We sell flying toys online under our own brand and want a small camera quadcopter drone for first-time pilots.
Most returns on such craft come from breakage in the post or in the first week's crashes.

1. Volume is 100,000 a year. Factory cost is at most US$14 with battery, without transmitter and charger.
2. Ready to fly, it fits 350 x 350 x 85 mm, our largest cheap parcel. Boxed, it survives a 1 m drop.
3. It weighs at most 140 g with battery, so that it hits softly.
4. It hovers for 7 minutes on a charge. Our charger takes one 3.7 V lithium cell, which must come out by hand.
5. At full throttle it lifts at least 1.3 times its weight, so that a beginner can catch a fall.
6. It records 720p video to a microSD card that fingertips can remove. No live picture is needed.
7. It flies with our existing four-channel 2.4 GHz transmitter.
8. Flying into a flat wall from any side at 1.5 m/s, the propellers must not touch it, and nothing may break.
9. Beginners land hard: allow ten times the craft's weight on whatever it lands on.
10. A blocked propeller must not burn out its motor.
11. The pilot can tell front from rear in the air, also at dusk.
12. Parts that take the knocks are changed at home with small screwdrivers. We want few different spares.
13. Use is indoors and outdoors in light wind, dry, at 0 to 40 °C.

The maker is a toy factory with its own tool room, plastics presses, printing, sewing, small metalwork and electronics lines. It buys from the usual local suppliers of motors, cells, springs, castings, sheet parts and packaging.

---

**What hovering asks of each corner**

I set a mass budget of 110 g. With walls that a toy mould can fill, my estimate is nearer 126 g, so I check the drive at both. At 126 g each rotor holds up 0.126 x 9.81 / 4 = 0.31 N.

The price rules out brushless motors, since each would need its own three-phase driver. That leaves coreless brushed motors with one transistor each. A 7 x 20 mm motor gives about 0.7 mN m continuously and 2 mN m in a burst at 4 A.

**Large slow propellers through one gear stage**

Driving the propeller directly saves gears, shafts and bushes. But at equal lift the torque shrinks only in step with the diameter, while ideal hover power grows. A 130 mm propeller needs 3.6 mN m, as worked out below. Even one of 55 mm would need 3.6 x 55 / 130 = 1.5 mN m, twice what the motor can keep up, and 130 / 55 = 2.4 times the power.

So each motor drives a 130 mm propeller through 8 and 55 teeth, 6.9 to 1. At 90 % efficiency the rotor gets 0.7 x 6.9 x 0.9 = 4.3 mN m continuously and, with the current held to 4 A, 12 mN m in a burst. I estimate that hovering takes 3.1 mN m at 5,400 rpm and 110 g, thus 3.1 x 126 / 110 = 3.6 mN m at 126 g, and 3.8 mN m at the 135 g that I allow below. With 9 and 54 teeth, 6 to 1, the rotor would get just those 3.8 mN m, and nothing would be left for wind or heat. Full throttle at 7,000 rpm takes 3.1 x (7,000 / 5,400)² = 5.2 mN m, which the motor can give only for a while. It then turns at 7,000 x 6.9 = 48,000 rpm, so it is wound for 69,000 rpm unloaded. One wound for 60,000 rpm would turn the rotor more slowly, and the lift has under 5 % to spare.

Stretching the craft to the 350 mm limit would allow propellers of about 140 mm. At equal lift the torque grows with diameter, to 3.8 x 140 / 130 = 4.1 mN m at 135 g, which leaves the motor hardly anything for wind or heat.

**Rotors and guards inside the parcel**

The rotors stand on a square of 168 mm, which leaves 38 mm between neighbouring blade tips. Each guard's rail has a radius of 77.7 mm and spans 100 degrees. Rail included, the craft is 325.5 mm wide and 75 mm high. A flat wall meets a rail 162.7 mm from the middle, while the blade tips reach 149 mm. With the rails 5 mm further in, the spokes' upright ends would meet a blade after giving way by only about 5 mm; here they have 10 mm.

Guards moulded onto the body would save eight screws. But they need a mould for a piece 325 mm square, and one broken spoke scraps a shell. Separate guards are all alike, so one spare serves four corners.

**Keeping the gears 12.6 mm apart**

Module 0.4 puts the centres 12.6 mm apart. If one shell carried the motor and the other the rotor, that distance would depend on two mouldings and a seam. Instead one ABS holder per corner carries the motor socket and the shaft's tower, and the shells clamp it.

The tower holds two brass bushes, 15.9 mm apart between their middles. Eight ball bearings would cost more and are not needed at these speeds and loads. Three crush ribs steady the tower in the upper shell. Gear and pinion are moulded in acetal, which runs quietly with a drop of grease.

**A propeller that comes off, on a shaft that stays**

The shaft is stainless steel, 2 mm at its knurl and 1.96 mm where it runs. A 1.3 mm cross hole lets a screw pass right through it and bite in the far side of the propeller hub. That leaves 0.33 mm of steel on each side of the hole; a 1.5 mm shaft would keep only 0.1 mm.

The headed foot carries the gear. Lift pulls the gear's hub up against the lower bush. At rest the shaft drops onto the gear cover, so the propeller can be pushed home against something solid.

**Shells, and pieces that bend**

Body, holders, caps, gear covers, door and camera housing are ABS, which is stiff and holds its size. The shells are 0.9 mm thick. From the middle to a pod's end the melt runs at least 132 mm, or 147 wall thicknesses. That is near what ABS will fill, so the lower shell is fed from its very middle. The vents open upward and need no slides.

Guards, skids and propellers are polypropylene, which bends where ABS cracks. A single guard spoke yields at about 30 MPa x 1.19 mm³ / 15.1 mm = 2.4 N at the rail, so a guard is a fender that gives way.

The two skids are one piece of tooling, alike fore and aft. If the craft lands on one skid at ten times 140 g, each leg takes 7 N. Bending sideways, that gives 7 x 13.6 / 8.9 = 11 MPa, about a third of polypropylene's yield; fore-and-aft bending adds to it. At rest the camera hangs 15 mm above the floor.

**Current, cell and door**

At 110 g I estimate a hover at 3.7 A, so 7 minutes need 0.43 Ah. The cell is 3.7 V, 500 mAh, 43 x 25 x 9 mm. At 35C it gives 17.5 A.

A stalled motor would draw 3.7 / 0.38 = 9.7 A at full throttle, and less in step with the throttle. The flight board therefore reads each motor's current on a shunt and holds it to 4 A. It stops all four motors if one draws more than 3 A times the throttle for half a second; a free rotor takes 1.8 A at full throttle. A fixed limit of 4 A would miss any stall below 4 / 9.7 = 41 % throttle. Four bursts make 16 A, within the cell's rating.

The cell lies in a belly bay behind a hinged door with a moulded hairpin latch. A foam pad presses it lightly and leaves room to swell. A screwed lid would be simpler, but the cell must come out by hand.

**Camera, lights, radio and leads**

A bought 720p recorder board is clamped between two housing halves under the belly, and its card stands 2.3 mm out of the tail. Amber lenses and orange propellers mark the front, green lenses and black propellers the rear. The aerial is a 31 mm wire, a quarter wave at 2.4 GHz.

Two motor leads and two light leads run inside each arm, in forks that keep them out of the seam. The battery leads are 20 AWG, with enough slack to draw their socket 20 mm out of the bay.

**Order of assembly and of repair**

The camera goes onto the lower shell first. Lenses, light strips, the four finished drives and the flight board follow from above. The upper shell closes over them, and twelve screws hold the shells from below.

Gears and shafts go in afterwards from beneath, each behind a gear cover with two of those twelve screws. A stripped gear can thus be changed without parting the shells. Battery, door, skids, guards and propellers come last.

**Check against the brief**

- Volume: not shown. Plastics are moulded, shafts headed and bushes turned from bar; the mould cavities for 400,000 guards a year have to be worked out.
- Cost: not costed; it has to be priced against US$14 before release. Brushed motors, brass bushes, slide-free shell vents, and one guard and one skid for all places serve it.
- Size: met, 325.5 x 325.5 x 75 mm in 350 x 350 x 85 mm. Boxed drop: to be tested, with 5 mm for box and padding above and below.
- Mass: 110 g budgeted and about 126 g expected. I allow 135 g with the changes below, 4 g more for the cell and 5 g for the guards. That is only 5 g under the limit, so it has to be weighed.
- Flight time: 0.5 / 3.7 h = 8.1 minutes at 110 g. At 126 g hover power grows by (126 / 110)^1.5 = 1.23, which leaves 6.6 minutes: missed unless weight comes out. The cell must grow to 0.65 Ah, and its bay downward with it, for 7.8 minutes at 135 g. That empties the cell; 7 minutes take 90 % of its charge, so what it yields at 0 °C has to be measured first. The hinge, the latch and the door's swing past the skid have to be worked out for that; to be tested, also that fingertips still reach the card beside the deeper bay.
- Cell: met, one 3.7 V cell, removed by hand. The latch force, about 2.5 N, is to be tested. Whether the charger takes the A30 plug has to be asked.
- Lift: about 1.8 N expected, or 1.46 times the weight at 126 g and 1.36 at 135 g, on a full cell; to be tested. At 135 g 2 % less speed brings it to 1.3, so it is missed as the cell runs down: a faster winding or less weight has to be worked out.
- Video: met by the bought 720p recorder. Card: not shown. It lies 4.2 mm below the door's level, and the deeper bay takes some of that, so its place has to be worked out. Replacing the camera means opening the shells, as its plug is inside.
- Transmitter: the board has a 2.4 GHz receiver; the transmitter's protocol has to be asked for, and pairing is to be tested.
- Walls: missed at 1.5 m/s, by estimate. A flat wall meets the rails first, but corner-on one guard has to stop 126 g in about 10 mm, before its spokes' own upright ends meet a blade. That takes 0.14 J / 10 mm = 14 N on average, while its three spokes yield at about 7 N, so the blades then touch. Deeper spokes must stop the craft in those 10 mm; their size has to be worked out. A post between two guards can reach a blade at any speed. A finger or face can too, and a finger even under a rail, so a warning on the upper shell, the box and the leaflet, not in the model yet, must say to keep hands, hair and eyes clear of the rotors. Breakage is to be tested.
- Hard landing: sideways bending puts 11 MPa on a leg, but 21 MPa if one leg takes all 14 N. Fore-and-aft bending can bring that to the yield, so the leg's thickness, and the gear cover's foot, have to be worked out; the whole craft is to be tested. Missed upside down on one guard, whose spokes yield at 3 x 30 MPa x 2.4 mm³ / 64 mm = 3.4 N: the deeper ones must take 14 N, and the guard's plate and two screws have to be checked for it.
- Blocked propeller: the current limit follows the throttle. A blocked motor draws 4 A against a limit of 3 A at full throttle, and 9.7 / 4 = 2.4 A against 0.75 A at a quarter, so it is stopped at either; to be tested.
- Front and rear: colours differ; dusk visibility is to be tested.
- Home repair: met for propellers (two hands, two colours), guards and skids. A motor change needs the shells opened.
- Light wind, 0 to 40 °C: vents and cap windows are provided; to be tested. Plain polypropylene turns brittle near 0 °C, so it must be an impact copolymer. That yields at about 25 MPa, not 30, so spokes and legs have to be worked out with that. Hovering at 135 g takes 3.8 of the 4.3 mN m that the drive can keep up, which leaves 12 % for wind and heat. The lift has under 5 % to spare.

The model that follows doesn't yet have the larger cell with its deeper bay, nor the guards' deeper spokes, nor the warning; these, the lift on a low cell, the card's place, the strength of legs and feet, and the price hold up its release.

design.py (build123d, millimetres) builds the pieces and their assembly, and ends with product, the parts list, where each made piece names the folder of its shop programs. Its other words: bodies: what moves as one, the first standing still; joins: how the copies of a body hold; joints: a tree, each at 0 in the pose drawn; after: joints that move first; holds_by: the pair that keeps a setting, or hand, or load; loose: taken away before the rest moves; lifted: off the floor for this move; stops: copies that meet at the end of a range; couples: gears, screws, belts and cables; cables: drawn only; order: each copy with the way it comes from, and how far; show: about six seconds of the product at work; comes_out: pulls right out; limbs: a latch, tab or flap that bends as part of its piece; yearly: how many are made in a year; spec: the ratings, loads, sizes and flows of such a product; drives: what moves each axis; tools: tool points with their payload; balances: it walks, flies, swims or balances. Part 1 of 2:

FILE: design.py
"""Camera quadcopter drone: an X shell with four geared rotors, guards, skids and a belly camera."""

import cmath
import functools
import math
from bisect import bisect

from build123d import *


# Shells and belly pieces are drawn about the craft's middle, the pieces of a pod about its rotor axis, with x
# outward along the arm. Heights count from the floor. The camera looks toward -y.

# ---- Layout: front right, front left, rear left, rear right
HALF_SPAN = 84
HUB = HALF_SPAN * math.sqrt(2)
ARMS = [Rot(0, 0, angle) for angle in (225, 315, 45, 135)]
PODS = [arm * Pos(HUB, 0, 0) for arm in ARMS]
BLADE_ANGLES = (-31, 213, -49, 217)
CORNERS = ((-1, -1), (1, -1), (1, 1), (-1, 1))

# ---- Skin
SEAM, WALL, SKIN_DRAFT, DRAFT, SHUT_OFF = 41, 0.9, 1.5, 0.75, 3
WAIST, POD_R, POD_TOP, POD_BOTTOM = 41, 13.5, 51, 34
# The seam in plan: along the arm, half width
RIM = [(WAIST / math.sqrt(2), WAIST / math.sqrt(2)), (42, 20), (60, 14), (78, 11), (92, 10.5), (106, 12.3), (HUB, POD_R)]
# Back and belly: distance from the middle, height, fullness of the section (2 is an ellipse)
CROWN = [(0, 64, 2.4), (16, 63.2, 2.4), (32, 60.5, 2.2), (50, 58, 2.1), (75, 55.5, 2.3), (92, 53, 2.8), (104, 51.3, 4), (HUB, POD_TOP, 5)]
KEEL = [(0, 29, 2.6), (25, 29.3, 2.6), (50, 31.5, 2.5), (75, 35, 2.4), (92, 36, 2.6), (104, 34.5, 4), (HUB, POD_BOTTOM, 5)]
LAP_HIGH, LAP_SKIRT, LAP_PLAY = 0.7, 0.4, 0.1  # lap joint between the shells
PRY_AT, PRY_WIDE, PRY_HIGH = 85.5, 1.6, 1.2
CREASE_R, CREASE_WIDE = 23, 0.8  # the ring round the crown
SLIT_AT, SLIT_FROM, SLIT_SILL = 87.5, 9, 45.5  # a slit in each arm's flank
# Vents on both flanks of each arm
VENT_AT, VENT_TURN, VENTS, VENT_PITCH, VENT_WIDE = (42, 12.9), -15, 6, 2.45, 1.1
VENT_STAGGER, VENT_SILL, VENT_DROP = 0.45, 50, 0.36
PANEL = [(-1.9, -1.4), (14.2, 1.6), (14.2, 7), (-1.9, 7)]
PANEL_SILL, PANEL_FALL, PANEL_DEEP = 49.2, 8, 0.25

# ---- Screws and bosses
SCREW_D, SCREW_SHORT, SCREW_LONG, PILOT, CLEAR, HEAD_WELL, BOSS = 1.7, 5, 7, 1.35, 2.0, 3.7, 3.4
WELL_BOSS = HEAD_WELL + 2 * WALL
DECK = 38.6  # underside of a pod's floor, on which its gear cover seats
DECK_TOP, HEAD_SEAT = DECK + WALL, DECK - WALL
COVER_FROM, DECK_HOLE, DECK_HOLES_AT, DECK_HOLES = -19.6, 6.6, 7.9, (-120, -60, 0, 60, 120)
EARS = [(-16.3, 7.3), (-16.3, -7.3)]
COVER_PEGS, COVER_PEG = [(-8.5, 10.3), (-8.5, -10.3)], 1.4
ARM_SCREW, STRIP_POST = 63.5, 93

# ---- Leads, and the forks that pinch them in pairs along the arms
THIN, MEDIUM, THICK = 0.7, 0.8, 1.5  # 30, 26 and 20 AWG
FORKS_AT, FORK_SIDE, FORK_FLOOR, FORK_PRONG, FORK_PINCH = (ARM_SCREW, 98.7), 5.8, DECK_TOP + 0.1, 1, 0.1

# ---- Drive
MODULE, PINION_TEETH, GEAR_TEETH, SHIFT, BACKLASH, PRESSURE = 0.4, 8, 55, 0.4, 0.08, 20  # an odd gear turns a gap to the pinion's first tooth
CENTRES = MODULE * (PINION_TEETH + GEAR_TEETH) / 2
MOTOR_D, MOTOR_LONG, MOTOR_SHAFT, MOTOR_SHAFT_LONG, GRIP = 7, 20, 1, 3.5, 0.03
MOTOR_TOP, MOTOR_SEAT, MOTOR_BORE = DECK_TOP + MOTOR_LONG, 2.6, MOTOR_D - GRIP
PINION_Z, PINION_WIDE, PINION_WAY = 36, 2.5, 5
GEAR_Z, GEAR_WIDE, GEAR_RIM, GEAR_HUB, GEAR_FOOT, GEAR_HOLES, GEAR_HOLE = 36.55, 1.5, 18.6, 3.8, 4.8, 6, 4.8
SHAFT_D = 2
SHAFT_TOP, SHAFT_PLAY, KNURL_LONG, SHAFT_CHAMFER = 67.7, 0.04, 2.5, 0.25
SHAFT_HEAD, SHAFT_HEAD_HIGH, SHAFT_DROP = 3, 0.6, 0.2  # with the rotor at rest, the head drops onto the gear cover's floor
SHAFT_Z = POD_BOTTOM + WALL + SHAFT_DROP
GEAR_SEAT, GEAR_BORE = SHAFT_Z + SHAFT_HEAD_HIGH, SHAFT_D - GRIP
FLAT_AT, FLAT_FROM, CROSS_HOLE = 0.7, 63, 1.3
BUSH_D, BUSH_LONG, BUSH_CHAMFER, END_PLAY = 4, 2, 0.3, 0.15
TOWER_D, TOWER_TOP, TOWER_BORE, SOCKET_D, SOCKET_TOP = 6.2, 56.5, 2.9, 9.3, 44
TOWER_HOLE = TOWER_D + 0.7
CRUSH_D, CRUSH_GRIP, CRUSH_RAMP = 1, 0.09, 0.6  # crush ribs, three to a seat; their grip is on the diameter
BUSH_LEVELS = (DECK, TOWER_TOP - BUSH_LONG)

# ---- Motor cap and pod foot
CAP_D, CAP_TAIL, CAP_TOP, CAP_ROUND, CAP_DRAFT, CAP_WINDOW, CAP_WINDOW_TOP = 10.4, 1.4, 61.8, 2.2, 2, 4, 54.5
CAP_WINDOW_BACK, CAP_SLIT, CAP_SLIT_ANGLE = 1, 1.5, 42
CAP_Z, CAP_TAB, LEAD_WAY = 49, (2.4, 4), 2
FOOT_AT, FOOT_BOW, FOOT_WIDE, FOOT_THICK, FOOT_Z, FOOT_ROUND = 10.8, 22, 19, 1.2, 18.5, 2
FOOT_WINDOW, FOOT_WINDOWS = (13, 5.2), (23.4, 30.6)
FOOT_RIB_Y, FOOT_RIB_THICK, FOOT_RIB = 7.9, 1.1, [(8.4, 21), (7.3, 21), (3.2, 36), (8.4, 36)]

# ---- Propeller
PROP_D, PROP_HUB_D, PROP_SHOULDER, PROP_TOP = 130, 6.4, 71, 72.5  # one size for front and rear, short enough to clear the guards
PROP_Z = TOWER_TOP + SHAFT_DROP + 0.3
# The cross screw's head is sunk so far into the hub that the rotor is in balance
PROP_SCREW_Z, PROP_SCREW_D, PROP_SCREW_LONG, PROP_SCREW_SEAT, PROP_PILOT, PROP_WELL = 65.2, 1.2, 6, 2, 0.95, 2.6
PROP_BOSS, PROP_BOSS_Z = (8.6, 4.2), 63.1
PROP_WEB = [(3.6, 66.9), (7.5, 69.2), (14, 70.3)]  # the blend from hub to blade: radius, height
NOSE_Y, TAIL_Y, NOSE_Z, CAMBER, EDGE, EDGE_ROUND = 5, -15, 72.1, 0.007, 0.7, 0.25
# Along the blade: radius, blade angle, thickness
BLADE = [(0, 24, 2.0), (8, 22.5, 1.3), (20, 19, 1.0), (40, 16.5, 0.85), (66, 14.5, 0.75)]
PLANFORM = [(1, 2.4), (7, 4.6), (PROP_D / 2, 2.6), (PROP_D / 2, -1.8), (PROP_D / 2 - 8, -9.6), (11, -14.4), (1, -2.4)]

# ---- Guard
GUARD_R, GUARD_Z, GUARD_SWEEP, SPOKE_ANGLE = 77.7, 73.5, 100, 35
RAIL = [(0, 2.0), (0.15, 2.5), (0.5, 3.0), (0.85, 2.5), (1, 2.0)]  # share of the length, diameter
RAIL_BEAD, SPOKE_BEAD = 2.6, 2.1
GUARD_SEAT, GUARD_PLATE, GUARD_PLATE_R, GUARD_PLATE_SWEEP = POD_TOP + 0.3, 1.6, 12.6, 140
SPOKE_LINE = [(8, 53), (32, 54), (57, 56), (68, 58.4), (73.6, 63.4), (GUARD_R - 1.3, GUARD_Z)]  # radius, height
SPOKE = [(0, 2.9), (0.62, 2.6), (1, 1.9)]
SPOKE_SPREAD = 2.6  # the outer spokes start so far to the side of their radius
GUARD_SCREWS = [(6.6, 6.6), (6.6, -6.6)]
GUARD_LAND_R = 11.5  # the flat on the pod that carries the plate
GUARD_BOSS_TOP, GUARD_PEG_AT, GUARD_PEG, GUARD_PEG_TOP, GUARD_POST_TOP = 54.7, 7.2, 2, 55, 58.5

# ---- Lights
LENS_AT, LENS_LONG, LENS_WIDE, LENS_BOTTOM, LENS_ROUND, LENS_WALL, LENS_FLANGE = 83, 31, 12, 31, 4.6, 0.8, 0.7
STRIP_FROM, STRIP_TO, STRIP_WIDE, STRIP_THICK = 60.5, 99, 6, 0.6
STRIP_Z = DECK_TOP + LENS_WALL
STRIP_LEADS, STRIP_LEDS, LEAD_HOLE = [(70, 1.2), (70, -1.2)], (76, 83, 90), 0.8

# ---- Skids
SKID_TOP, SKID_FLANGE, SKID_Y, SKID_SCREW_X, SKID_LEG_X, SKID_PEG, SKID_PEG_LONG = 29.8, 2.4, 37, 27, 34.3, 2.4, 3.5
SKID_SEAT, SKID_TAB, SKID_PILOT_TOP = 4.6, 4.2, SKID_TOP - SKID_FLANGE + SCREW_LONG + 0.6
SKID_LINE = [(SKID_LEG_X, SKID_Y, SKID_TOP + 0.8), (35.6, 37.6, 20), (37.4, 39, 10), (41.2, 40.2, 3.6), (47.5, 37, 2.2), (51, 26, 2.2), (50, 11, 2.1), (49, 0, 2.1)]
SKID_BLEND, SKID_WEB = [(24, 26.2), (30.5, 22.6), (34.4, 15)], 2  # from the flange's end into the leg: x, height
SKID_SECTION = [(0, 3.9, 6.4), (0.08, 3.9, 5.2), (0.2, 4.3, 4.4), (0.3, 4.2, 4.4), (0.5, 3.8, 4.2)]  # share of the length, two diameters

# ---- Battery bay and door
CELL, CELL_Y = (25, 43, 9), 8.6
BAY_Y, BAY_WIDE, BAY_LONG, BAY_RIM, BAY_TOP, BAY_WALL = 12.5, 26.2, 51.4, 27, 38, 1
STRAPS, FEED_THICK, FEED_POST = [(-4, 4), (12, 15), (24, 27)], 1.5, 3  # the first strap leads the melt down both walls
FEED_DIMPLE, DRILL_POINT = 40.3, 118  # the sprue is drilled off its post, clear of the board
CELL_BOTTOM = BAY_TOP - CELL[2]
CRADLE_RIBS, CRADLE_Y, CRADLE_LIP, CRADLE_TOP = (2, 5.3), 30.5, 1, 30.5  # behind the cell, for its plug
DOOR_THICK, DOOR_SWING, DOOR_RIB_HIGH = 1, 133.8, 1.5
PAD, PAD_CORNER = (10, 16, 3), 2  # squeezed to 2, which leaves the cell room to swell
HINGE_X, HINGE_Z, HINGE_PIN, HINGE_PIN_LONG, HINGE_SEAT, HINGE_PLAY = -16.9, BAY_RIM - DOOR_THICK, 1.5, 8, 1.475, 0.2
KNUCKLE_R, GUSSET, LUG_LONG, LUG_R, HINGE_SPAN = 1.8, 5, 3.6, 2.1, 33
LATCH_X, LATCH_BOW, LATCH_OUT, LATCH_Y, LATCH_TOP, LATCH_TIP = 14.6, 17.7, 19.8, 10.2, 40, 24.5
LATCH_WIDE, LATCH_THICK, LATCH_STEM, LATCH_LEDGE, LATCH_BARB, LATCH_BEND = 8.4, 1, 1.3, 30.5, 1.1, 10
LATCH_PLAY, LATCH_RISE = 0.35, 0.35  # the barb sinks 0.7 as it is pressed back; the pad takes up the play

# ---- Flight board
BOARD, BOARD_CORNER, BOARD_Z, BOARD_HOLE = (42, 40, 0.8), 2, 42, 2.0
BOARD_TOP = BOARD_Z + BOARD[2]
BOARD_POSTS = [(x * 17.8, y * 16.8) for x, y in CORNERS]
MOTOR_SOCKETS = [(x * 17.6, y * 9) for x, y in CORNERS]
LIGHT_SOCKETS = [(x * 10.5, y * 17) for x, y in CORNERS]
CAMERA_SOCKET, BATTERY_PADS, AERIAL_PAD = (0, -17), [(2.2, 17.2), (-2.2, 17.2)], (-19.3, 0)
A30 = dict(pitch=2.6, long=6.2, wide=3.2, high=5.5, mated=9.5)  # A30, the round-pin plug of one-cell drones
PICO = dict(pitch=1.25, long=4.25, wide=3.2, high=4.2, mated=5.7)  # Molex PicoBlade
SWITCH_AT, SWITCH, SWITCH_KNOB, SWITCH_KNOB_LONG, SWITCH_TRAVEL = (17.8, 0), (4.4, 8.6, 4.6), 2, 14, 2
BATTERY_PLUG_AT, CELL_LEADS_X = (1.5, 34.8, CRADLE_TOP - A30["wide"] / 2), -1.5
LEAD_GRIP_AT, LEAD_GRIP = (13.2, 23.5), 2 * (THICK - FORK_PINCH)
AERIAL_D, AERIAL_LONG, AERIAL_HIGH, AERIAL_TURN = 0.7, 31, 4, 242

# ---- Camera
CAMERA_WIDE, CAMERA_NOSE, CAMERA_BOTTOM, CAMERA_SPLIT, CAMERA_TOP = 24.6, -42, 15, 22, 28
CAMERA_SEAT, CAMERA_SEAT_Y, CAMERA_SEAT_Z, CAMERA_SEAT_CORNER = (23, 10), -27, 28.4, 2.5
CAMERA_TAIL, CAMERA_WALL = -18.5, 1.1
CAMERA_CORNERS, CAMERA_ROUNDS, LENS_BARREL = (10, 7), (4.6, 5.6), 5.8
CAMERA_SLOT_AT, CAMERA_SLOT, CAMERA_SLOT_TURN, CAMERA_SLOT_ROUND = (8.3, -35.3), (5, 1.1), 80, 0.3
MIKE_Y, MIKE = -39.5, (2.2, 0.9)
CAMERA_SCREWS, CAMERA_SCREW_LONG, CAMERA_PEGS = [(9, -28), (-9, -28)], 14, [(5.2, -24.4), (-5.2, -24.4)]
CAMERA_BOARD_Z, CAMERA_BOARD_TOP, CAMERA_LEAD_Y, CAMERA_PLUG_WAY = 19.8, 20.8, -26, (6, 3.6)
CAMERA_PILOT_TOP = CAMERA_BOARD_Z - WALL + CAMERA_SCREW_LONG + 0.6
CARD_WIDE, CARD_PROUD = 11, 2.3  # microSD card


# ---------------------------------------------------------------- shapes that several pieces use
def fair(table, x):
    """The values at x on a smooth line through a table's rows; it leaves both ends level."""
    k = min(max(bisect([row[0] for row in table], x) - 1, 0), len(table) - 2)
    a, b = table[k], table[k + 1]
    step = b[0] - a[0]
    t = min(max((x - a[0]) / step, 0), 1)

    def slope(i, c):
        if i in (0, len(table) - 1):
            return 0
        p, q, r = table[i - 1:i + 2]
        before, after = q[0] - p[0], r[0] - q[0]
        return ((q[c] - p[c]) / before * after + (r[c] - q[c]) / after * before) / (before + after)

    return [(1 + 2 * t) * (1 - t) ** 2 * a[c] + t * (1 - t) ** 2 * step * slope(k, c)
            + t * t * (3 - 2 * t) * b[c] + t * t * (t - 1) * step * slope(k + 1, c) for c in range(1, len(a))]


def breadth(reach):
    """The seam in hyperbolic coordinates: u v, where u u - v v is reach. So laid out, neighbouring arms flow into each other."""
    far = lambda a: (a * a + WAIST ** 4) ** 0.25
    return far(reach) * fair([(u * u - v * v, u * v / far(u * u - v * v)) for u, v in RIM], reach)[0]


def skin_point(lines, along, across):
    """A point on one flank of an arm: along runs from the waist (0) to the rotor axis (1), across from seam to ridge."""
    start = RIM[0][0]
    reach = (HUB ** 2 - POD_R ** 2) * ((start + along * (HUB - start)) ** 2 - start ** 2) / (HUB ** 2 - start ** 2)
    rim = cmath.sqrt(complex(reach, 2 * breadth(reach)))
    ridge = rim.real - rim.imag * (1 - along) ** 3
    full = fair(lines, abs(rim))[1]
    c, s = math.cos(across * math.pi / 2), math.sin(across * math.pi / 2)
    share = c / (c ** full + s ** full) ** (1 / full)
    spot = ridge + (rim - ridge) * share
    height, full = fair(lines, abs(spot))
    out = min(spot.real * spot.imag / breadth(abs((spot * spot).real)), 1) if across else 1
    rise = (height - SEAM) * (1 - out ** full) ** (1 / full)
    spot -= (rim - ridge) * share * abs(rise) * math.tan(math.radians(SKIN_DRAFT)) / rim.imag
    return Vector(spot.real, spot.imag, SEAM + rise)


def skin_section(lines, along, depth, count=12, e=0.002):
    """The section from seam to ridge, at a depth under the skin."""
    points = []
    for k in range(count + 1):
        t = k / count
        ahead = skin_point(lines, min(along + e, 1), t) - skin_point(lines, max(along - e, 0), t)
        over = skin_point(lines, along, min(t + e, 1)) - skin_point(lines, along, max(t - e, 0))
        x, y, z = ahead.cross(over).normalized() * (1 if lines is CROWN else -1)
        x, y = ((x + y) / 2,) * 2 if along == 0 else (x * (along < 1), y)
        inward = Vector(x, y, 0) if k == 0 else Vector(x * (along > 0), 0, z) if k == count else Vector(x, y, z)
        points.append(skin_point(lines, along, t) + inward * depth)
    return Edge.make_spline(points, parameters=list(range(count + 1)))


@functools.cache
def skin(side, depth=0.0, count=24):
    """The body above (1) or below (-1) the seam: eight lofted flanks and four revolved pod ends."""
    sections = [skin_section(CROWN if side > 0 else KEEL, (1 - math.cos(math.pi * k / count)) / 2, depth) for k in range(count + 1)]
    flank = Shell.make_loft([Wire([s]) for s in sections]).face()
    end = Face.revolve(sections[-1], -180, Axis((HUB, 0, 0), (0, 0, 1)))
    faces = [arm * face for arm in ARMS for face in (flank, flank.mirror(Plane.XZ), end)]
    seam = Wire([edge for face in faces for edge in face.edges() if abs((edge @ 0.5).Z - SEAM) < 1e-4])
    return Solid(Shell([*faces, Face(seam)])).fix()


def seam_slab(side, depth, high):
    """The outline of the seam, at a depth under the skin, raised by high."""
    return Solid.extrude(skin(side, depth).faces().filter_by(GeomType.PLANE)[0], (0, 0, high))


def post(at, root, tip, d, draft=DRAFT):
    """An upright round boss, pin or bore, d across at its tip and drafted toward its root."""
    plane = Plane((*at, tip), z_dir=(0, 0, root - tip))
    grow = abs(root - tip) * math.tan(math.radians(draft))
    return Solid.make_cone(d / 2, d / 2 + grow, abs(root - tip), plane) if draft else Solid.make_cylinder(d / 2, abs(root - tip), plane)


def block(x, y, z):
    """A box between two values of x, of y and of z."""
    (x0, x1), (y0, y1), (z0, z1) = sorted(x), sorted(y), sorted(z)
    return Solid.make_box(x1 - x0, y1 - y0, z1 - z0, Plane((x0, y0, z0)))


def pad(at, size, root, tip, corner=0.0, draft=DRAFT):
    """An upright rectangular pad or pocket, of that size at its tip and drafted toward its root."""
    grow = abs(root - tip) * math.tan(math.radians(draft))
    with BuildPart() as shape:
        for z, more in ((tip, 0), (root, grow)):
            with BuildSketch(Plane((*at, z))):
                if corner >= min(size) / 2:
                    SlotOverall(max(size) + 2 * more, min(size) + 2 * more, rotation=90 * (size[1] > size[0]))
                elif corner:
                    RectangleRounded(size[0] + 2 * more, size[1] + 2 * more, corner + more)
                else:
                    Rectangle(size[0] + 2 * more, size[1] + 2 * more)
        loft(ruled=True)
    return shape.part.solid()


def profile_y(points, y, wide):
    """An outline in x and z, drawn out along y to both sides of y."""
    return Solid.extrude(Face(Wire.make_polygon([(x, y - wide / 2, z) for x, z in points])), (0, wide, 0))


def rod(path, sizes, side, count):
    """A rod lofted along a path. sizes gives its diameter, or the two of an oval, of which the second lies toward side."""
    sections = []
    for k in range(count + 1):
        t = k / count
        way, d = path % t, sizes(t)
        across = side(t) - way * side(t).dot(way)
        plane = Plane(path @ t, x_dir=across, z_dir=way)
        halves = []
        for half in (1, -1):
            points = [plane.from_local_coords((half * d[-1] / 2 * math.cos(a), half * d[0] / 2 * math.sin(a))) for a in (j * math.pi / 4 for j in range(5))]
            halves.append(Edge.make_spline(points, [plane.y_dir * (end * half * d[0] * math.pi / 8) for end in (1, -1)], parameters=list(range(5)), scale=False))
        sections.append(Wire(halves))
    return Solid.make_loft(sections)


def at_each(places, *shapes):
    return [place * shape for place in places for shape in shapes]


def both_sides(shape, plane=Plane.XZ):
    return [shape, shape.mirror(plane)]


def polar(r, angle):
    return r * math.cos(math.radians(angle)), r * math.sin(math.radians(angle))


# ---------------------------------------------------------------- shells
def cap_outline(root, tip, more=0.0, draft=CAP_DRAFT):
    """The motor cap's outside, which is longer toward the body, where the leads run down."""
    d = CAP_D + 2 * more - 2 * (tip - CAP_Z) * math.tan(math.radians(draft))
    return pad((-CENTRES - CAP_TAIL / 2, 0), (d + CAP_TAIL, d), root, tip, d, draft)


def vent_cuts():
    """The two vents of an arm: on each flank a sunken panel and six slots, each open upward for the mould."""
    place = Pos(*VENT_AT) * Rot(0, 0, VENT_TURN)
    with BuildPart() as panel:
        with BuildSketch(Plane.XY.offset(SEAM + 2)):
            Polygon(*PANEL, align=None)
            fillet(vertices(), 1)
        extrude(amount=20)
        split(bisect_by=Plane((0, 0, PANEL_SILL), z_dir=(polar(1, 90 - PANEL_FALL)[0], 0, polar(1, 90 - PANEL_FALL)[1])))
    slots = [pad((k * VENT_PITCH, k * VENT_STAGGER + 4), (VENT_WIDE, 8), SEAM + 20, VENT_SILL - k * VENT_DROP, 0.4) for k in range(VENTS)]
    sunken = (place * panel.part - ARMS[0].inverse() * skin(1, PANEL_DEEP)).solid()
    return both_sides(sunken), [s for slot in slots for s in both_sides(place * slot)]


def crown_cuts():
    """The crease round the crown, and the four slits in the arms."""
    ring = post((0, 0), SEAM + 10, SEAM + 30, 2 * CREASE_R + CREASE_WIDE, 0) - post((0, 0), SEAM + 10, SEAM + 30, 2 * CREASE_R - CREASE_WIDE, 0)
    slit = ARMS[0] * pad((SLIT_AT, SLIT_FROM + 2), (VENT_WIDE, 4), SEAM + 20, SLIT_SILL, 0.4)
    return [(ring - skin(1, PANEL_DEEP)).solid(), *(s for half in both_sides(slit) for s in both_sides(half, Plane.YZ))]


def guard_plate(radius, bottom, top):
    """A sector round the shaft tower."""
    with BuildPart() as plate:
        with BuildSketch(Plane.XY.offset(bottom)):
            Circle(radius)
            Polygon((0, 0), polar(40, -GUARD_PLATE_SWEEP / 2), (40, 0), polar(40, GUARD_PLATE_SWEEP / 2), align=None, mode=Mode.INTERSECT)
            Circle(TOWER_D / 2 + 0.8, mode=Mode.SUBTRACT)
            fillet(vertices().filter_by_position(Axis.X, 0, 8), 1)
        extrude(amount=top - bottom)
    return plate.part


@functools.cache
def upper_shell_outside():
    panels, slots = vent_cuts()
    crease_and_slits, land = crown_cuts(), guard_plate(GUARD_LAND_R, POD_TOP - 1.6, GUARD_SEAT)
    with BuildPart() as outside:
        add(skin(1))
        add(at_each(ARMS, *panels), mode=Mode.SUBTRACT)
        add(at_each(ARMS, *slots) + crease_and_slits, mode=Mode.SUBTRACT)
        # land and peg for the guard
        add(at_each(PODS, land, post((GUARD_PEG_AT, 0), POD_TOP - 0.6, GUARD_PEG_TOP, GUARD_PEG - 0.15)))
        # openings for the shaft tower and the motor cap, and the guard screws' pilots
        add(at_each(PODS, post((0, 0), POD_TOP + 1, POD_TOP - 2, TOWER_HOLE), cap_outline(POD_TOP - 2, POD_TOP + 3, 0.2, 0),
                    *(post(at, GUARD_SEAT + 1, GUARD_BOSS_TOP - SCREW_LONG - 1.5, PILOT, 0) for at in GUARD_SCREWS)), mode=Mode.SUBTRACT)
    return outside.part


@functools.cache
def upper_shell_hollow():
    strip_top, boss_end = STRIP_Z + STRIP_THICK, GUARD_BOSS_TOP - SCREW_LONG - 0.3
    ribs = both_sides(Pos(*GUARD_SCREWS[0]) * Rot(0, 0, 45) * pad((2.4, 0), (2.4, WALL), POD_TOP, boss_end + 0.2))
    with BuildPart() as hollow:
        add(skin(1, WALL))
        add(seam_slab(1, LAP_SKIRT, LAP_HIGH + 0.1))
        add(at_each(ARMS, pad((PRY_AT, 0), (PRY_WIDE, 2 * POD_R), SEAM, SEAM + PRY_HIGH, 0, SHUT_OFF)))
        # bosses for the shell screws, ribbed ones for the guard screws, and a post that holds down each light strip
        add(at_each(PODS, *(post(at, POD_TOP + 3, SEAM, BOSS) for at in EARS),
                    *(post(at, POD_TOP + 1, boss_end, BOSS) for at in GUARD_SCREWS), *ribs)
            + at_each(ARMS, post((ARM_SCREW, 0), 60, strip_top, BOSS), post((STRIP_POST, 0), 56, strip_top, 1.4)), mode=Mode.SUBTRACT)
        add(at_each(PODS, *(post(at, SEAM - 0.5, POD_TOP - 1.4, PILOT - 0.12, 0.6) for at in EARS))
            + at_each(ARMS, post((ARM_SCREW, 0), SEAM - 0.5, 55, PILOT - 0.2, 0.6)))
    return hollow.part


def make_upper_shell():
    with BuildPart() as shell:
        add(upper_shell_outside())
        add(upper_shell_hollow(), mode=Mode.SUBTRACT)
    return shell.part


def cover_zone(inward, top):
    """The part of a pod's underside that is its gear cover."""
    return block((COVER_FROM - inward, POD_R + 2), (-POD_R - 2, POD_R + 2), (FOOT_Z - 2, top))


def lens_outline(root, tip, more, draft=DRAFT):
    return pad((LENS_AT, 0), (LENS_LONG + 2 * more, LENS_WIDE + 2 * more), root, tip, LENS_WIDE, draft)


def lug_levels():
    """The y of each hinge lug's outer face, and the way from there to the door's knuckle."""
    return [(BAY_Y - way * HINGE_SPAN / 2, way) for way in (1, -1)]


def hinge_lug(y):
    """A lug for a hinge pin, slim enough for the door to fold back against the belly."""
    outline = [(3.1, 4.6), (3, 1.3), (LUG_R + 0.1, 1), (LUG_R, -0.7), (LUG_R - 0.7, -LUG_R), (0.7 - LUG_R, -LUG_R), (-LUG_R, -0.7), (-LUG_R - 0.1, 4.6)]
    with BuildPart() as lug:
        add(profile_y([(HINGE_X + x, HINGE_Z + z) for x, z in outline], y, 2 * LUG_LONG))
        add(pad((HINGE_X, y), (10, LUG_LONG - 0.1), 31, 22), mode=Mode.INTERSECT)
    return lug.part


def skid_places():
    return [(x, y * SKID_Y) for x, y in CORNERS]


def battery_bay():
    """The room for the cell and, behind it, for its plug, with windows between the straps of the roof.
    Two ribs stop the cell and cradle the plug, which the door shuts in"""
    edges_y = [BAY_Y - BAY_LONG / 2 + 0.4, *(y for strap in STRAPS for y in strap), BAY_Y + BAY_LONG / 2 - 0.4]
    with BuildPart() as cradle:
        add([pad((x, CRADLE_Y + 5), (WALL, 10), SEAM, CELL_BOTTOM - 1, 0, 0.5) for x in CRADLE_RIBS])
        add(block((-BAY_WIDE, BAY_WIDE), (CRADLE_Y + CRADLE_LIP, CRADLE_Y + 11), (BAY_RIM, CRADLE_TOP)), mode=Mode.SUBTRACT)
    with BuildPart() as bay:
        add(pad((0, BAY_Y), (BAY_WIDE - 0.3, BAY_LONG - 0.3), BAY_RIM - 1, BAY_TOP, 0.5))
        add([block((-BAY_WIDE / 2 + 0.6, BAY_WIDE / 2 - 0.6), window, (BAY_TOP - 1, BAY_TOP + 2)) for window in zip(edges_y[::2], edges_y[1::2])])
        add(cradle.part, mode=Mode.SUBTRACT)
    return bay.part


def camera_seat(depth, root, tip):
    """The outline on which the camera meets the belly, at a depth under its outside."""
    return pad((0, CAMERA_SEAT_Y), [size - 2 * depth for size in CAMERA_SEAT], root, tip, CAMERA_SEAT_CORNER - depth, SKIN_DRAFT)


def camera_bosses(root, tip, d):
    """The bosses of the camera's screws, each tied to the wall beside it."""
    return [s for x, y in CAMERA_SCREWS for s in (post((x, y), root, tip, d), pad((x + math.copysign(2.2, x), y), (2, d - 1.2), root, tip))]


def lead_forks():
    """The forks of one arm: they hold its leads between the screw bosses and the seam"""
    slot, top = 2 * MEDIUM - FORK_PINCH, SEAM + LAP_HIGH + 0.5
    with BuildPart() as forks:
        add([pad((u, FORK_SIDE), (WALL, slot + 2 * FORK_PRONG), 33, top, 0, 0.5) for u in FORKS_AT])
        add([pad((u, FORK_SIDE), (3, slot), top, FORK_FLOOR) for u in FORKS_AT], mode=Mode.SUBTRACT)
    return [s for fork in forks.solids() for s in both_sides(fork)]


@functools.cache
def lower_shell_outside():
    bay_outside, bay = (BAY_WIDE + 2 * BAY_WALL, BAY_LONG + 2 * BAY_WALL), battery_bay()
    with BuildPart() as outside:
        add(skin(-1))
        add(seam_slab(-1, LAP_SKIRT + LAP_PLAY, LAP_HIGH))
        add(at_each(PODS, cover_zone(0, DECK)), mode=Mode.SUBTRACT)
        # battery bay, hinge lugs, camera seat, skid seats and board posts
        add([pad((0, BAY_Y), bay_outside, BAY_TOP, BAY_RIM, 1.5), camera_seat(0, 34, CAMERA_SEAT_Z),
             *(hinge_lug(y + way * LUG_LONG / 2) for y, way in lug_levels()),
             *(pad((x * (SKID_SCREW_X + SKID_LEG_X) / 2, y), (SKID_LEG_X - SKID_SCREW_X + SKID_SEAT, SKID_SEAT), 34, SKID_TOP, SKID_SEAT) for x, y in skid_places()),
             *(post(at, SEAM, BOARD_Z, BOSS + 0.2) for at in (*BOARD_POSTS, (0, 0)))])
        add(bay, mode=Mode.SUBTRACT)
        # windows for the lenses, screw wells, and the pod floors' openings
        add(at_each(ARMS, lens_outline(LENS_BOTTOM - 1, DECK_TOP + 0.2, 0.1), post((ARM_SCREW, 0), 30, HEAD_SEAT, HEAD_WELL), post((ARM_SCREW, 0), 36, SEAM - 1, CLEAR, 0))
            + at_each(PODS, post((0, 0), DECK - 1, SEAM - 1, TOWER_D + 0.3, 0), post((-CENTRES, 0), DECK - 1, SEAM - 1, SOCKET_D - 0.2, 0),
                      *(post(at, DECK - 1, SEAM - 1, CLEAR, 0) for at in EARS), *(post(at, DECK - 1, SEAM - 1, COVER_PEG + 0.3, 0) for at in COVER_PEGS),
                      *(post(polar(DECK_HOLES_AT, angle), DECK - 1, SEAM - 1, DECK_HOLE, 0) for angle in DECK_HOLES)), mode=Mode.SUBTRACT)
        # pilots and sockets for skids and camera; ways for the switch knob and the camera's lead
        add([*(post((x * SKID_SCREW_X, y), SKID_TOP - 1, SKID_PILOT_TOP, PILOT - 0.05, 0.6) for x, y in skid_places()),
             *(post((x * SKID_LEG_X, y), SKID_TOP - 1, SKID_TOP + 4.2, SKID_PEG + 0.15) for x, y in skid_places()),
             *(post(at, CAMERA_TOP, CAMERA_PILOT_TOP, PILOT - 0.05, 0.6) for at in CAMERA_SCREWS), *(post(at, CAMERA_TOP, 32, COVER_PEG + 0.3, 0) for at in CAMERA_PEGS),
             pad(SWITCH_AT, (SWITCH_KNOB + 1, SWITCH_KNOB + SWITCH_TRAVEL + 1), 28, 32, 0.5),
             pad((0, CAMERA_LEAD_Y), CAMERA_PLUG_WAY, CAMERA_TOP - 1, 32, 0.5)], mode=Mode.SUBTRACT)
    return outside.part


@functools.cache
def lower_shell_hollow():
    forks = lead_forks()
    with BuildPart() as hollow:
        add(skin(-1, WALL))
        add(seam_slab(-1, WALL, LAP_HIGH + 1))
        add(camera_seat(WALL, 35, CAMERA_SEAT_Z + WALL))
        # pod floors, lens frames and screw bosses
        add(at_each(PODS, cover_zone(WALL, DECK_TOP)) + at_each(ARMS, lens_outline(30, DECK_TOP, 1.1), post((ARM_SCREW, 0), 30, DECK_TOP, WELL_BOSS),
                                                                pad((ARM_SCREW + WELL_BOSS / 2, 0), (3, WELL_BOSS - 1), 30, DECK_TOP)), mode=Mode.SUBTRACT)
        add(at_each(ARMS, *forks), mode=Mode.SUBTRACT)
        # bay walls, board posts, bosses for skids and camera, and the latch's ledge
        add([pad((0, BAY_Y), (BAY_WIDE + 1.5, BAY_LONG + 1.5), BAY_RIM, BAY_TOP + WALL, 1.4),
             *(post(at, 28, BOARD_Z, BOSS) for at in BOARD_POSTS),
             *(post((x * SKID_SCREW_X, y), SKID_TOP, SKID_PILOT_TOP + WALL, BOSS) for x, y in skid_places()),
             *(post((x * SKID_LEG_X, y), SKID_TOP, SKID_TOP + 5.1, SKID_PEG + 2.1) for x, y in skid_places()),
             *camera_bosses(CAMERA_TOP, CAMERA_PILOT_TOP + WALL, BOSS),
             pad((LATCH_OUT + 0.8, LATCH_Y), (2, LATCH_WIDE + 0.2), 28, LATCH_LEDGE)], mode=Mode.SUBTRACT)
        # the feeding strap with its post under the board's middle, and a fork that grips the board's battery leads
        add([pad((0, 0), (BAY_WIDE + 2 * FEED_THICK, STRAPS[0][1] - STRAPS[0][0] - 0.2), BAY_RIM, BAY_TOP + FEED_THICK), post((0, 0), BAY_TOP, BOARD_Z, FEED_POST),
             *(pad((LEAD_GRIP_AT[0], LEAD_GRIP_AT[1] + way * (LEAD_GRIP / 2 + 0.8)), (1.1, 1.5), BAY_TOP + 0.2, SEAM + LAP_HIGH + 0.5) for way in (1, -1))], mode=Mode.SUBTRACT)
        # the board screws' pilots, and the latch's slot
        add([*(post(at, BOARD_Z + 0.5, BOARD_Z - SCREW_SHORT - 0.5, PILOT - 0.05, 0.6) for at in BOARD_POSTS),
             pad(((LATCH_X + LATCH_OUT) / 2 - 0.1, LATCH_Y), (LATCH_OUT - LATCH_X + 0.6, LATCH_WIDE + 0.6), LATCH_LEDGE + 1, BAY_RIM + 1.5)])
    return hollow.part


def hinge_bores(length, d):
    """The hinge pins' holes, from outside to a length inside each lug's face."""
    return [Solid.make_cylinder(d / 2, length + 1, Plane((HINGE_X, y - way, HINGE_Z), z_dir=(0, way, 0))) for y, way in lug_levels()]


def make_lower_shell():
    with BuildPart() as shell:
        add(lower_shell_outside())
        add(lower_shell_hollow(), mode=Mode.SUBTRACT)
        add(hinge_bores(LUG_LONG + 1, HINGE_SEAT), mode=Mode.SUBTRACT)
        with Locations((0, 0, FEED_DIMPLE)):
            Cone(0, FEED_POST, FEED_POST / math.tan(math.radians(DRILL_POINT / 2)), align=(Align.CENTER, Align.CENTER, Align.MIN), mode=Mode.SUBTRACT)
    return shell.part


# ---------------------------------------------------------------- pods
def pod_skin(depth, inward, top):
    return ((PODS[0].inverse() * skin(-1, depth)) & cover_zone(inward, top)).solid()


@functools.cache
def gear_cover_outside():
    root, half = POD_BOTTOM + 3.5, FOOT_WIDE / 2
    lean = (root - FOOT_Z) * math.tan(math.radians(DRAFT))
    with BuildPart() as foot:
        with BuildSketch(Plane.XZ):
            Polygon((FOOT_AT - lean - FOOT_THICK, FOOT_Z - 1), (FOOT_AT - lean, FOOT_Z - 1), (FOOT_AT, root), (FOOT_AT - FOOT_THICK - 2 * lean, root), align=None)
        revolve(axis=Axis((FOOT_AT - FOOT_BOW, 0, 0), (0, 0, 1)))
        with BuildSketch(Plane.YZ):
            Polygon((-half + lean, FOOT_Z), (half - lean, FOOT_Z), (half, root + 1), (-half, root + 1), align=None)
            fillet(vertices().group_by(Axis.Y)[0], FOOT_ROUND)
        extrude(amount=POD_R, mode=Mode.INTERSECT)
    with BuildPart() as rib:
        add(profile_y(FOOT_RIB, FOOT_RIB_Y, 2 * FOOT_RIB_THICK))
        add(pad((0, FOOT_RIB_Y), (2 * POD_R, FOOT_RIB_THICK - 0.1), DECK, FOOT_Z), mode=Mode.INTERSECT)
    with BuildPart() as outside:
        add(pod_skin(0, -0.1, DECK))
        add([foot.part, *both_sides(rib.part)])
        add([post(at, DECK, DECK_TOP + 0.3, COVER_PEG, 3) for at in COVER_PEGS])
        add([post(at, 33, HEAD_SEAT, HEAD_WELL) for at in EARS] + [post(at, 36, DECK + 1, CLEAR, 0) for at in EARS], mode=Mode.SUBTRACT)
    return outside.part


@functools.cache
def gear_cover_hollow():
    with BuildPart() as hollow:
        add(pod_skin(WALL, -0.1 - WALL, DECK))
        add([*(post(at, 33, DECK, WELL_BOSS - 0.1) for at in EARS), *(post(at, 33, DECK, COVER_PEG + 1.6) for at in COVER_PEGS)], mode=Mode.SUBTRACT)
    return hollow.part


def foot_windows():
    with BuildPart() as windows:
        with BuildSketch(Plane.YZ.offset(FOOT_AT - 4)):
            with Locations(*((0, z) for z in FOOT_WINDOWS)):
                RectangleRounded(*FOOT_WINDOW, 1.6)
        extrude(amount=6)
    return windows.part


def make_gear_cover():
    with BuildPart() as cover:
        add(gear_cover_outside())
        add(gear_cover_hollow(), mode=Mode.SUBTRACT)
        add(foot_windows(), mode=Mode.SUBTRACT)
    return cover.part


def crush_rib(root, tip, draft):
    """An upright round rib, with a ramp above its tip that leads the mating piece in."""
    return post((0, 0), root, tip, CRUSH_D, draft) + Solid.make_cone(CRUSH_D / 2, 0.1, CRUSH_RAMP, Plane((0, 0, tip)))


def make_motor_holder():
    """Shaft tower and motor socket in one piece, so that the gears' centres hold"""
    tower_rib, socket_rib = crush_rib(SEAM, POD_TOP - 0.2, 0.5), crush_rib(DECK_TOP + MOTOR_SEAT, SOCKET_TOP - CRUSH_RAMP - 0.1, 0)
    with BuildPart() as holder:
        with BuildSketch(Plane.XY.offset(DECK_TOP)):
            Circle(TOWER_D / 2 + 1)
            with Locations((-CENTRES / 2, 0)):
                Rectangle(CENTRES, 5)
            with Locations((-CENTRES, 0)):
                Circle(SOCKET_D / 2 + 0.5)
            for ear in EARS:
                SlotCenterPoint(((ear[0] - CENTRES) / 2, ear[1] / 2), ear, BOSS + 0.8)
        extrude(amount=SEAM - DECK_TOP)
        add([post((0, 0), SEAM, TOWER_TOP, TOWER_D, 1), post((0, 0), DECK_TOP, DECK, TOWER_D + 0.1, 0),
             post((-CENTRES, 0), SEAM, SOCKET_TOP, SOCKET_D, 1), post((-CENTRES, 0), DECK_TOP, DECK, SOCKET_D - 0.4, 0),
             pad((-CENTRES / 2 + 0.75, 0), (CENTRES - 5.5, WALL + 0.3), SEAM, SOCKET_TOP - 0.5, 0, 1)])
        add([post((0, 0), DECK, BUSH_LEVELS[1], TOWER_BORE, 0.5), *(post((0, 0), z, z + BUSH_LONG, BUSH_D - GRIP, 0) for z in BUSH_LEVELS),
             post((-CENTRES, 0), SOCKET_TOP, DECK_TOP, MOTOR_BORE, 0), post((-CENTRES, 0), SOCKET_TOP, DECK_TOP + MOTOR_SEAT, MOTOR_D + 0.1, 1),
             post((-CENTRES, 0), DECK, SEAM, PINION_WAY, 0), *(post(at, DECK, SEAM, CLEAR, 0) for at in EARS)], mode=Mode.SUBTRACT)
        chamfer(edges().filter_by_position(Axis.Z, SOCKET_TOP - 0.1, SOCKET_TOP + 0.1).sort_by(SortBy.RADIUS)[0], 0.3)
        # three ribs steady the tower in the upper shell's opening
        with PolarLocations((TOWER_HOLE + CRUSH_GRIP - CRUSH_D) / 2, 3):
            add(tower_rib)
        # three more spring the socket's wall, and keep their grip on a hot motor
        with Locations((-CENTRES, 0)), PolarLocations((MOTOR_D - CRUSH_GRIP + CRUSH_D) / 2, 3, start_angle=60):
            add(socket_rib)
    return holder.part


def motor_cap_hollow():
    """The seat on the motor, the leads' channel, and four cooling windows."""
    with BuildPart() as hollow:
        add([cap_outline(CAP_Z, MOTOR_TOP - MOTOR_SEAT, -WALL - 0.1), post((-CENTRES, 0), CAP_Z, MOTOR_TOP, MOTOR_BORE, 0),
             post((-CENTRES, 0), MOTOR_TOP, CAP_TOP - WALL - 0.2, MOTOR_D - 1.8, 2), pad((-CENTRES - 3, 0), (4.2, LEAD_WAY), CAP_Z, CAP_TOP - 1.9, 0.5, 1),
             pad((-CENTRES - CAP_WINDOW_BACK, 0), (CAP_WINDOW, CAP_D + 1), CAP_Z, CAP_WINDOW_TOP, 0, SHUT_OFF)])
        add(both_sides(Pos(-CENTRES, 0) * Rot(0, 0, CAP_SLIT_ANGLE) * pad((CAP_D / 2 - 1, 0), (3, CAP_SLIT), CAP_Z, CAP_WINDOW_TOP, 0, SHUT_OFF)))
    return hollow.part


def make_motor_cap():
    with BuildPart() as cap:
        add(cap_outline(CAP_Z, CAP_TOP))
        fillet(edges().group_by(Axis.Z)[-1], CAP_ROUND)
        # two tabs under the upper shell keep cap and motor in
        add([pad((CAP_D / 2 - CENTRES, 0), CAP_TAB, CAP_Z, POD_TOP - 1.05), pad((-CAP_D / 2 - CAP_TAIL - CENTRES, 0), CAP_TAB, CAP_Z, POD_TOP - 0.3)])
        add(motor_cap_hollow(), mode=Mode.SUBTRACT)
    return cap.part


def gear_outline(teeth, shift, thinner):
    """Involute teeth, the first on +x, with slightly shortened tips."""
    angle, pitch = math.radians(PRESSURE), MODULE * teeth / 2
    base, root, tip = pitch * math.cos(angle), pitch - MODULE * (1.25 - shift), pitch + MODULE * (0.9 + shift)

    def half(r):
        a = math.acos(min(base / r, 1))
        return math.degrees((MODULE * (math.pi / 2 + 2 * shift * math.tan(angle)) - thinner) / (2 * pitch) + math.tan(angle) - angle - math.tan(a) + a)

    start = max(base, root)
    radii, step, lines = (start, (start + tip) / 2, tip), 360 / teeth, []
    for k in range(teeth):
        rising, falling = ([polar(r, k * step + way * half(r)) for r in radii] for way in (-1, 1))
        foot, heel, following = polar(root, k * step - half(root)), polar(root, k * step + half(root)), polar(root, (k + 1) * step - half(root))
        lines += [Edge.make_three_point_arc(*rising), Edge.make_line(rising[-1], falling[-1]), Edge.make_three_point_arc(*falling), Edge.make_line(heel, following)]
        if root < base:
            lines += [Edge.make_line(foot, rising[0]), Edge.make_line(falling[0], heel)]
    return Face(Wire(lines))


def make_main_gear():
    """Its hub sits on the shaft's head, and takes the lift against the lower bush"""
    with BuildPart() as gear:
        with BuildSketch(Plane.XY.offset(GEAR_Z)):
            add(gear_outline(GEAR_TEETH, -SHIFT, BACKLASH))
            Circle(GEAR_RIM / 2, mode=Mode.SUBTRACT)
        extrude(amount=GEAR_WIDE)
        with BuildSketch(Plane.XY.offset(GEAR_Z + (GEAR_WIDE - WALL) / 2)):
            Circle(GEAR_RIM / 2)
            with PolarLocations((GEAR_RIM + GEAR_HUB) / 4 + 0.3, GEAR_HOLES):
                Circle(GEAR_HOLE / 2, mode=Mode.SUBTRACT)
        extrude(amount=WALL)
        add([post((0, 0), GEAR_SEAT, DECK - END_PLAY, GEAR_HUB, 0), post((0, 0), GEAR_SEAT, GEAR_Z + GEAR_WIDE / 2, GEAR_FOOT, 0)])
        add(post((0, 0), GEAR_SEAT, DECK, GEAR_BORE, 0), mode=Mode.SUBTRACT)
        chamfer(edges().group_by(Axis.Z)[0].sort_by(SortBy.RADIUS)[0], 0.2)
    return gear.part


def make_pinion():
    with BuildPart() as pinion:
        with BuildSketch(Plane.XY.offset(PINION_Z)):
            add(gear_outline(PINION_TEETH, SHIFT, 0))
            Circle((MOTOR_SHAFT - GRIP) / 2, mode=Mode.SUBTRACT)
        extrude(amount=PINION_WIDE)
        chamfer(edges().filter_by(GeomType.CIRCLE).filter_by(lambda e: e.is_closed).sort_by(Axis.Z)[-1], 0.15)
    return pinion.part


def cross_bore(start, end, d):
    """A bore for the propeller's screw, between two values of x."""
    return Solid.make_cylinder(d / 2, abs(end - start), Plane((min(start, end), 0, PROP_SCREW_Z), z_dir=(1, 0, 0)))


def make_rotor_shaft():
    """Headed and knurled for the gear, ground for the bushes. The propeller seats on the step of the flat, which brings its screw in line with the cross hole"""
    r, head, knurl_end = (SHAFT_D - SHAFT_PLAY) / 2, SHAFT_HEAD / 2, GEAR_SEAT + KNURL_LONG
    with BuildPart() as shaft:
        with BuildSketch(Plane.XZ):
            Polygon((0, SHAFT_Z), (head - SHAFT_CHAMFER, SHAFT_Z), (head, SHAFT_Z + SHAFT_CHAMFER), (head, GEAR_SEAT), (SHAFT_D / 2, GEAR_SEAT), (SHAFT_D / 2, knurl_end), (r, knurl_end),
                    (r, SHAFT_TOP - SHAFT_CHAMFER), (r - SHAFT_CHAMFER, SHAFT_TOP), (0, SHAFT_TOP), align=None)
        revolve(axis=Axis.Z)
        add([block((-SHAFT_D, -FLAT_AT), (-SHAFT_D, SHAFT_D), (FLAT_FROM, SHAFT_TOP)), cross_bore(-SHAFT_D, SHAFT_D, CROSS_HOLE)], mode=Mode.SUBTRACT)
    return shaft.part


def make_bush():
    with BuildPart() as bush:
        Cylinder(BUSH_D / 2, BUSH_LONG, align=(Align.CENTER, Align.CENTER, Align.MIN))
        chamfer(edges().filter_by(GeomType.CIRCLE), BUSH_CHAMFER)
        Hole(SHAFT_D / 2)
    return bush.part


# ---------------------------------------------------------------- propellers, guards, skids
def blade_height(angle, y):
    """The height of a blade's camber line."""
    back, chord = NOSE_Y - y, NOSE_Y - TAIL_Y
    return NOSE_Z - back * math.tan(math.radians(angle)) + CAMBER * back * (chord - back)


def propeller_bore():
    """The hub's bore, with the flat that keys it to the shaft"""
    with BuildPart() as bore:
        add(post((0, 0), PROP_Z, PROP_TOP - 1.4, SHAFT_D, 0))
        add(block((-SHAFT_D, -FLAT_AT - 0.03), (-SHAFT_D, SHAFT_D), (FLAT_FROM, PROP_TOP)), mode=Mode.SUBTRACT)
        add(post((0, 0), PROP_Z, PROP_Z + 0.3, SHAFT_D, 45))
    return bore.part


def propeller_holes(reach):
    """The cross screw's way: well and clearance on one side of the shaft, the pilot on the other"""
    return [cross_bore(PROP_SCREW_SEAT, reach, PROP_WELL) + cross_bore(0, PROP_SCREW_SEAT, CROSS_HOLE), cross_bore(-reach, 0, PROP_PILOT)]


def blade_root():
    """Half of the screw's boss, and the web that blends it into the blade."""
    angle = BLADE[0][1]
    with BuildPart() as root:
        with BuildSketch(Plane.XZ):
            with BuildLine():
                ThreePointArc(*PROP_WEB)
                Polyline(PROP_WEB[2], (PROP_WEB[2][0], PROP_TOP), (PROP_WEB[0][0], PROP_TOP), PROP_WEB[0])
            make_face()
        extrude(amount=WALL / 2, both=True)
        add(pad((0, 0), PROP_BOSS, PROP_TOP, PROP_BOSS_Z, PROP_BOSS[1], 0.6))
        split(bisect_by=Plane((0, 0, blade_height(angle, 0)), z_dir=(0, *polar(1, 90 + angle))), keep=Keep.BOTTOM)
        split(bisect_by=Plane.YZ.offset(PLANFORM[0][0] + 0.5))
    return root.part


@functools.cache
def make_propeller_ccw():
    """Lifts when it turns anticlockwise, seen from above."""
    root = blade_root()
    with BuildPart() as blade:
        for radius, angle, thick in BLADE:
            with BuildSketch(Plane.YZ.offset(radius)):
                with BuildLine():
                    back, face = ([(y, blade_height(angle, y) + way * t / 2) for y, t in ((NOSE_Y, EDGE), (-2, thick), (TAIL_Y, EDGE))] for way in (1, -1))
                    ThreePointArc(*back)
                    Line(back[2], face[2])
                    ThreePointArc(*face[::-1])
                    Line(face[0], back[0])
                make_face()
        loft()
        with BuildSketch(Plane.XY.offset(PROP_Z)):
            Polygon(*PLANFORM[::-1], align=None)
            fillet(vertices().filter_by_position(Axis.X, PROP_D / 4, PROP_D), 2.5)
            fillet(vertices().filter_by_position(Axis.X, 2, PROP_D / 4), 1.5)
        extrude(amount=PROP_TOP + 2 - PROP_Z, mode=Mode.INTERSECT)
        fillet([edge for side in faces().sort_by(SortBy.AREA)[-2:] for edge in side.edges() if edge.center().X > PLANFORM[0][0] + 0.1], EDGE_ROUND)
    with BuildPart() as propeller:
        add([post((0, 0), PROP_SHOULDER, PROP_Z, PROP_HUB_D - 0.3, 0.6)])
        extrude(faces().sort_by(Axis.Z)[-1], amount=PROP_TOP - PROP_SHOULDER)
        fillet(edges().group_by(Axis.Z)[-1], 1.2)
        with PolarLocations(0, 2):
            add([blade.part, root])
        add([propeller_bore(), *propeller_holes(PROP_BOSS[0] / 2 + 0.5)], mode=Mode.SUBTRACT)
    return propeller.part


def make_propeller_cw():
    with BuildPart() as propeller:
        add(make_propeller_ccw())
        mirror(about=Plane.XZ, mode=Mode.REPLACE)
    return propeller.part


def spoke_path(way):
    """The middle spoke (0) or an outer one (1, -1): out from the plate, then up to the rail."""
    first = SPOKE_LINE[0][0]
    points = [(*polar(r, way * (SPOKE_ANGLE + math.degrees(SPOKE_SPREAD * (GUARD_R - r) / (GUARD_R - first) / r))), z) for r, z in SPOKE_LINE]
    return Edge.make_spline(points)

def guard_bores():
    return [post((GUARD_PEG_AT, 0), GUARD_SEAT - 1, GUARD_POST_TOP - 1, GUARD_PEG - 0.05, 0.5), *(post(at, GUARD_SEAT - 1, GUARD_BOSS_TOP, CLEAR, 0) for at in GUARD_SCREWS)]


def make_guard():
    rail = Edge.make_three_point_arc(*((*polar(GUARD_R, a), GUARD_Z) for a in (-GUARD_SWEEP / 2, 0, GUARD_SWEEP / 2)))
    with BuildPart() as guard:
        add(guard_plate(GUARD_PLATE_R, GUARD_SEAT, GUARD_SEAT + GUARD_PLATE))
        add([post((GUARD_PEG_AT, 0), GUARD_SEAT + 0.5, GUARD_POST_TOP, GUARD_PEG + 1.7), *(post(at, GUARD_SEAT + 0.5, GUARD_BOSS_TOP, BOSS + 0.6) for at in GUARD_SCREWS)])
        fillet(edges().group_by(Axis.Z)[-1], 0.7)
        for way in (0, 1, -1):
            add(rod(spoke_path(way), lambda t: fair(SPOKE, t), lambda t: Vector(*polar(-1, way * SPOKE_ANGLE), 1), 20))
        add(rod(rail, lambda t: fair(RAIL, t), lambda t: Vector(0, 0, 1), 12))
        with Locations(rail @ 0, rail @ 1):
            Sphere(RAIL_BEAD / 2)
        with Locations(*(spoke_path(way) @ 1 for way in (0, 1, -1))):
            Sphere(SPOKE_BEAD / 2, rotation=(0, 0, 10))
        add(guard_bores(), mode=Mode.SUBTRACT)
    return guard.part


def skid_path():
    return Edge.make_spline([*((x, -y, z) for x, y, z in SKID_LINE), *SKID_LINE[-2::-1]])


def skid_blend():
    """The rear leg's blend into its flange, with the well for the screw's head."""
    seat, at = SKID_TOP - SKID_FLANGE, (SKID_SCREW_X, SKID_Y)
    with BuildPart() as outline:
        with BuildSketch(Plane.XZ):
            with BuildLine():
                ThreePointArc(*SKID_BLEND)
                Polyline(SKID_BLEND[2], (SKID_BLEND[2][0], SKID_TOP), (SKID_BLEND[0][0], SKID_TOP), SKID_BLEND[0])
            make_face()
        extrude(amount=-2 * SKID_Y)
    with BuildPart() as blend:
        add([post(at, seat, seat - 5, WELL_BOSS - 0.2), post(at, seat, SKID_TOP, WELL_BOSS - 0.2),
             pad(((SKID_SCREW_X + SKID_LEG_X) / 2, SKID_Y + 0.3), (SKID_LEG_X - SKID_SCREW_X + 0.4, SKID_WEB), seat, SKID_BLEND[2][1])])
        add(outline.part, mode=Mode.INTERSECT)
        add(post(at, seat - 6, seat, HEAD_WELL - 0.2), mode=Mode.SUBTRACT)
    return blend.part


def make_skid():
    """Alike fore and aft, so that one skid serves both sides."""
    blends = both_sides(skid_blend())
    with BuildPart() as skid:
        add(rod(skid_path(), lambda t: fair(SKID_SECTION, min(t, 1 - t)), lambda t: Vector(1, 0, 1), 40))
        split(bisect_by=Plane.XY.offset(SKID_TOP), keep=Keep.BOTTOM)
        for y in (SKID_Y, -SKID_Y):
            with BuildSketch(Plane.XY.offset(SKID_TOP - SKID_FLANGE)):
                with Locations(((SKID_SCREW_X + SKID_LEG_X - 2.4) / 2, y)):
                    SlotCenterToCenter(SKID_LEG_X - 2.4 - SKID_SCREW_X, SKID_TAB)
            extrude(amount=SKID_FLANGE)
            add(post((SKID_LEG_X, y), SKID_TOP - 0.1, SKID_TOP + SKID_PEG_LONG, SKID_PEG - 0.1))
            chamfer(edges(Select.LAST).group_by(Axis.Z)[-1], 0.3)
        add(blends)
        add([post((SKID_SCREW_X, y), SKID_TOP - SKID_FLANGE, SKID_TOP, CLEAR + 0.1, 0) for y in (SKID_Y, -SKID_Y)], mode=Mode.SUBTRACT)
    return skid.part


# ---------------------------------------------------------------- lights
def lens_bowl(depth):
    lean = (DECK_TOP - LENS_BOTTOM - depth) * math.tan(math.radians(DRAFT))
    with BuildPart() as bowl:
        add(lens_outline(STRIP_Z, LENS_BOTTOM + depth, -depth - lean))
        fillet(edges().group_by(Axis.Z)[0], LENS_ROUND - depth)
    return bowl.part


def make_light_lens():
    with BuildPart() as lens:
        add(lens_bowl(0))
        with BuildSketch(Plane.XY.offset(DECK_TOP)):  # flange and screw tab
            with Locations((LENS_AT, 0)):
                SlotOverall(LENS_LONG + 2 * LENS_FLANGE, LENS_WIDE + 2 * LENS_FLANGE)
            with Locations((ARM_SCREW + 3, 0)):
                SlotCenterToCenter(6, STRIP_WIDE)
            with Locations((ARM_SCREW, 0)):
                Circle(CLEAR / 2, mode=Mode.SUBTRACT)
        extrude(amount=LENS_WALL)
        add(lens_bowl(LENS_WALL), mode=Mode.SUBTRACT)
        add([post((STRIP_TO - 1.9, way * (STRIP_WIDE / 2 + 0.65)), STRIP_Z, STRIP_Z + STRIP_THICK, 1, 0) for way in (1, -1)])
    return lens.part


def make_light_strip():
    """Its LEDs are on +z; it lies face down on the lens"""
    with BuildPart() as strip:
        with BuildSketch():
            with Locations(((STRIP_FROM + STRIP_TO) / 2, 0)):
                RectangleRounded(STRIP_TO - STRIP_FROM, STRIP_WIDE, 1)
            with Locations((ARM_SCREW, 0)):
                Circle(CLEAR / 2, mode=Mode.SUBTRACT)
            with Locations(*STRIP_LEADS):
                Circle(LEAD_HOLE / 2, mode=Mode.SUBTRACT)
        extrude(amount=STRIP_THICK)
    return strip.part


def make_flight_board():
    with BuildPart() as board:
        with BuildSketch():
            RectangleRounded(*BOARD[:2], BOARD_CORNER)
            with Locations(*BOARD_POSTS):
                Circle(BOARD_HOLE / 2, mode=Mode.SUBTRACT)
        extrude(amount=BOARD[2])
    return board.part
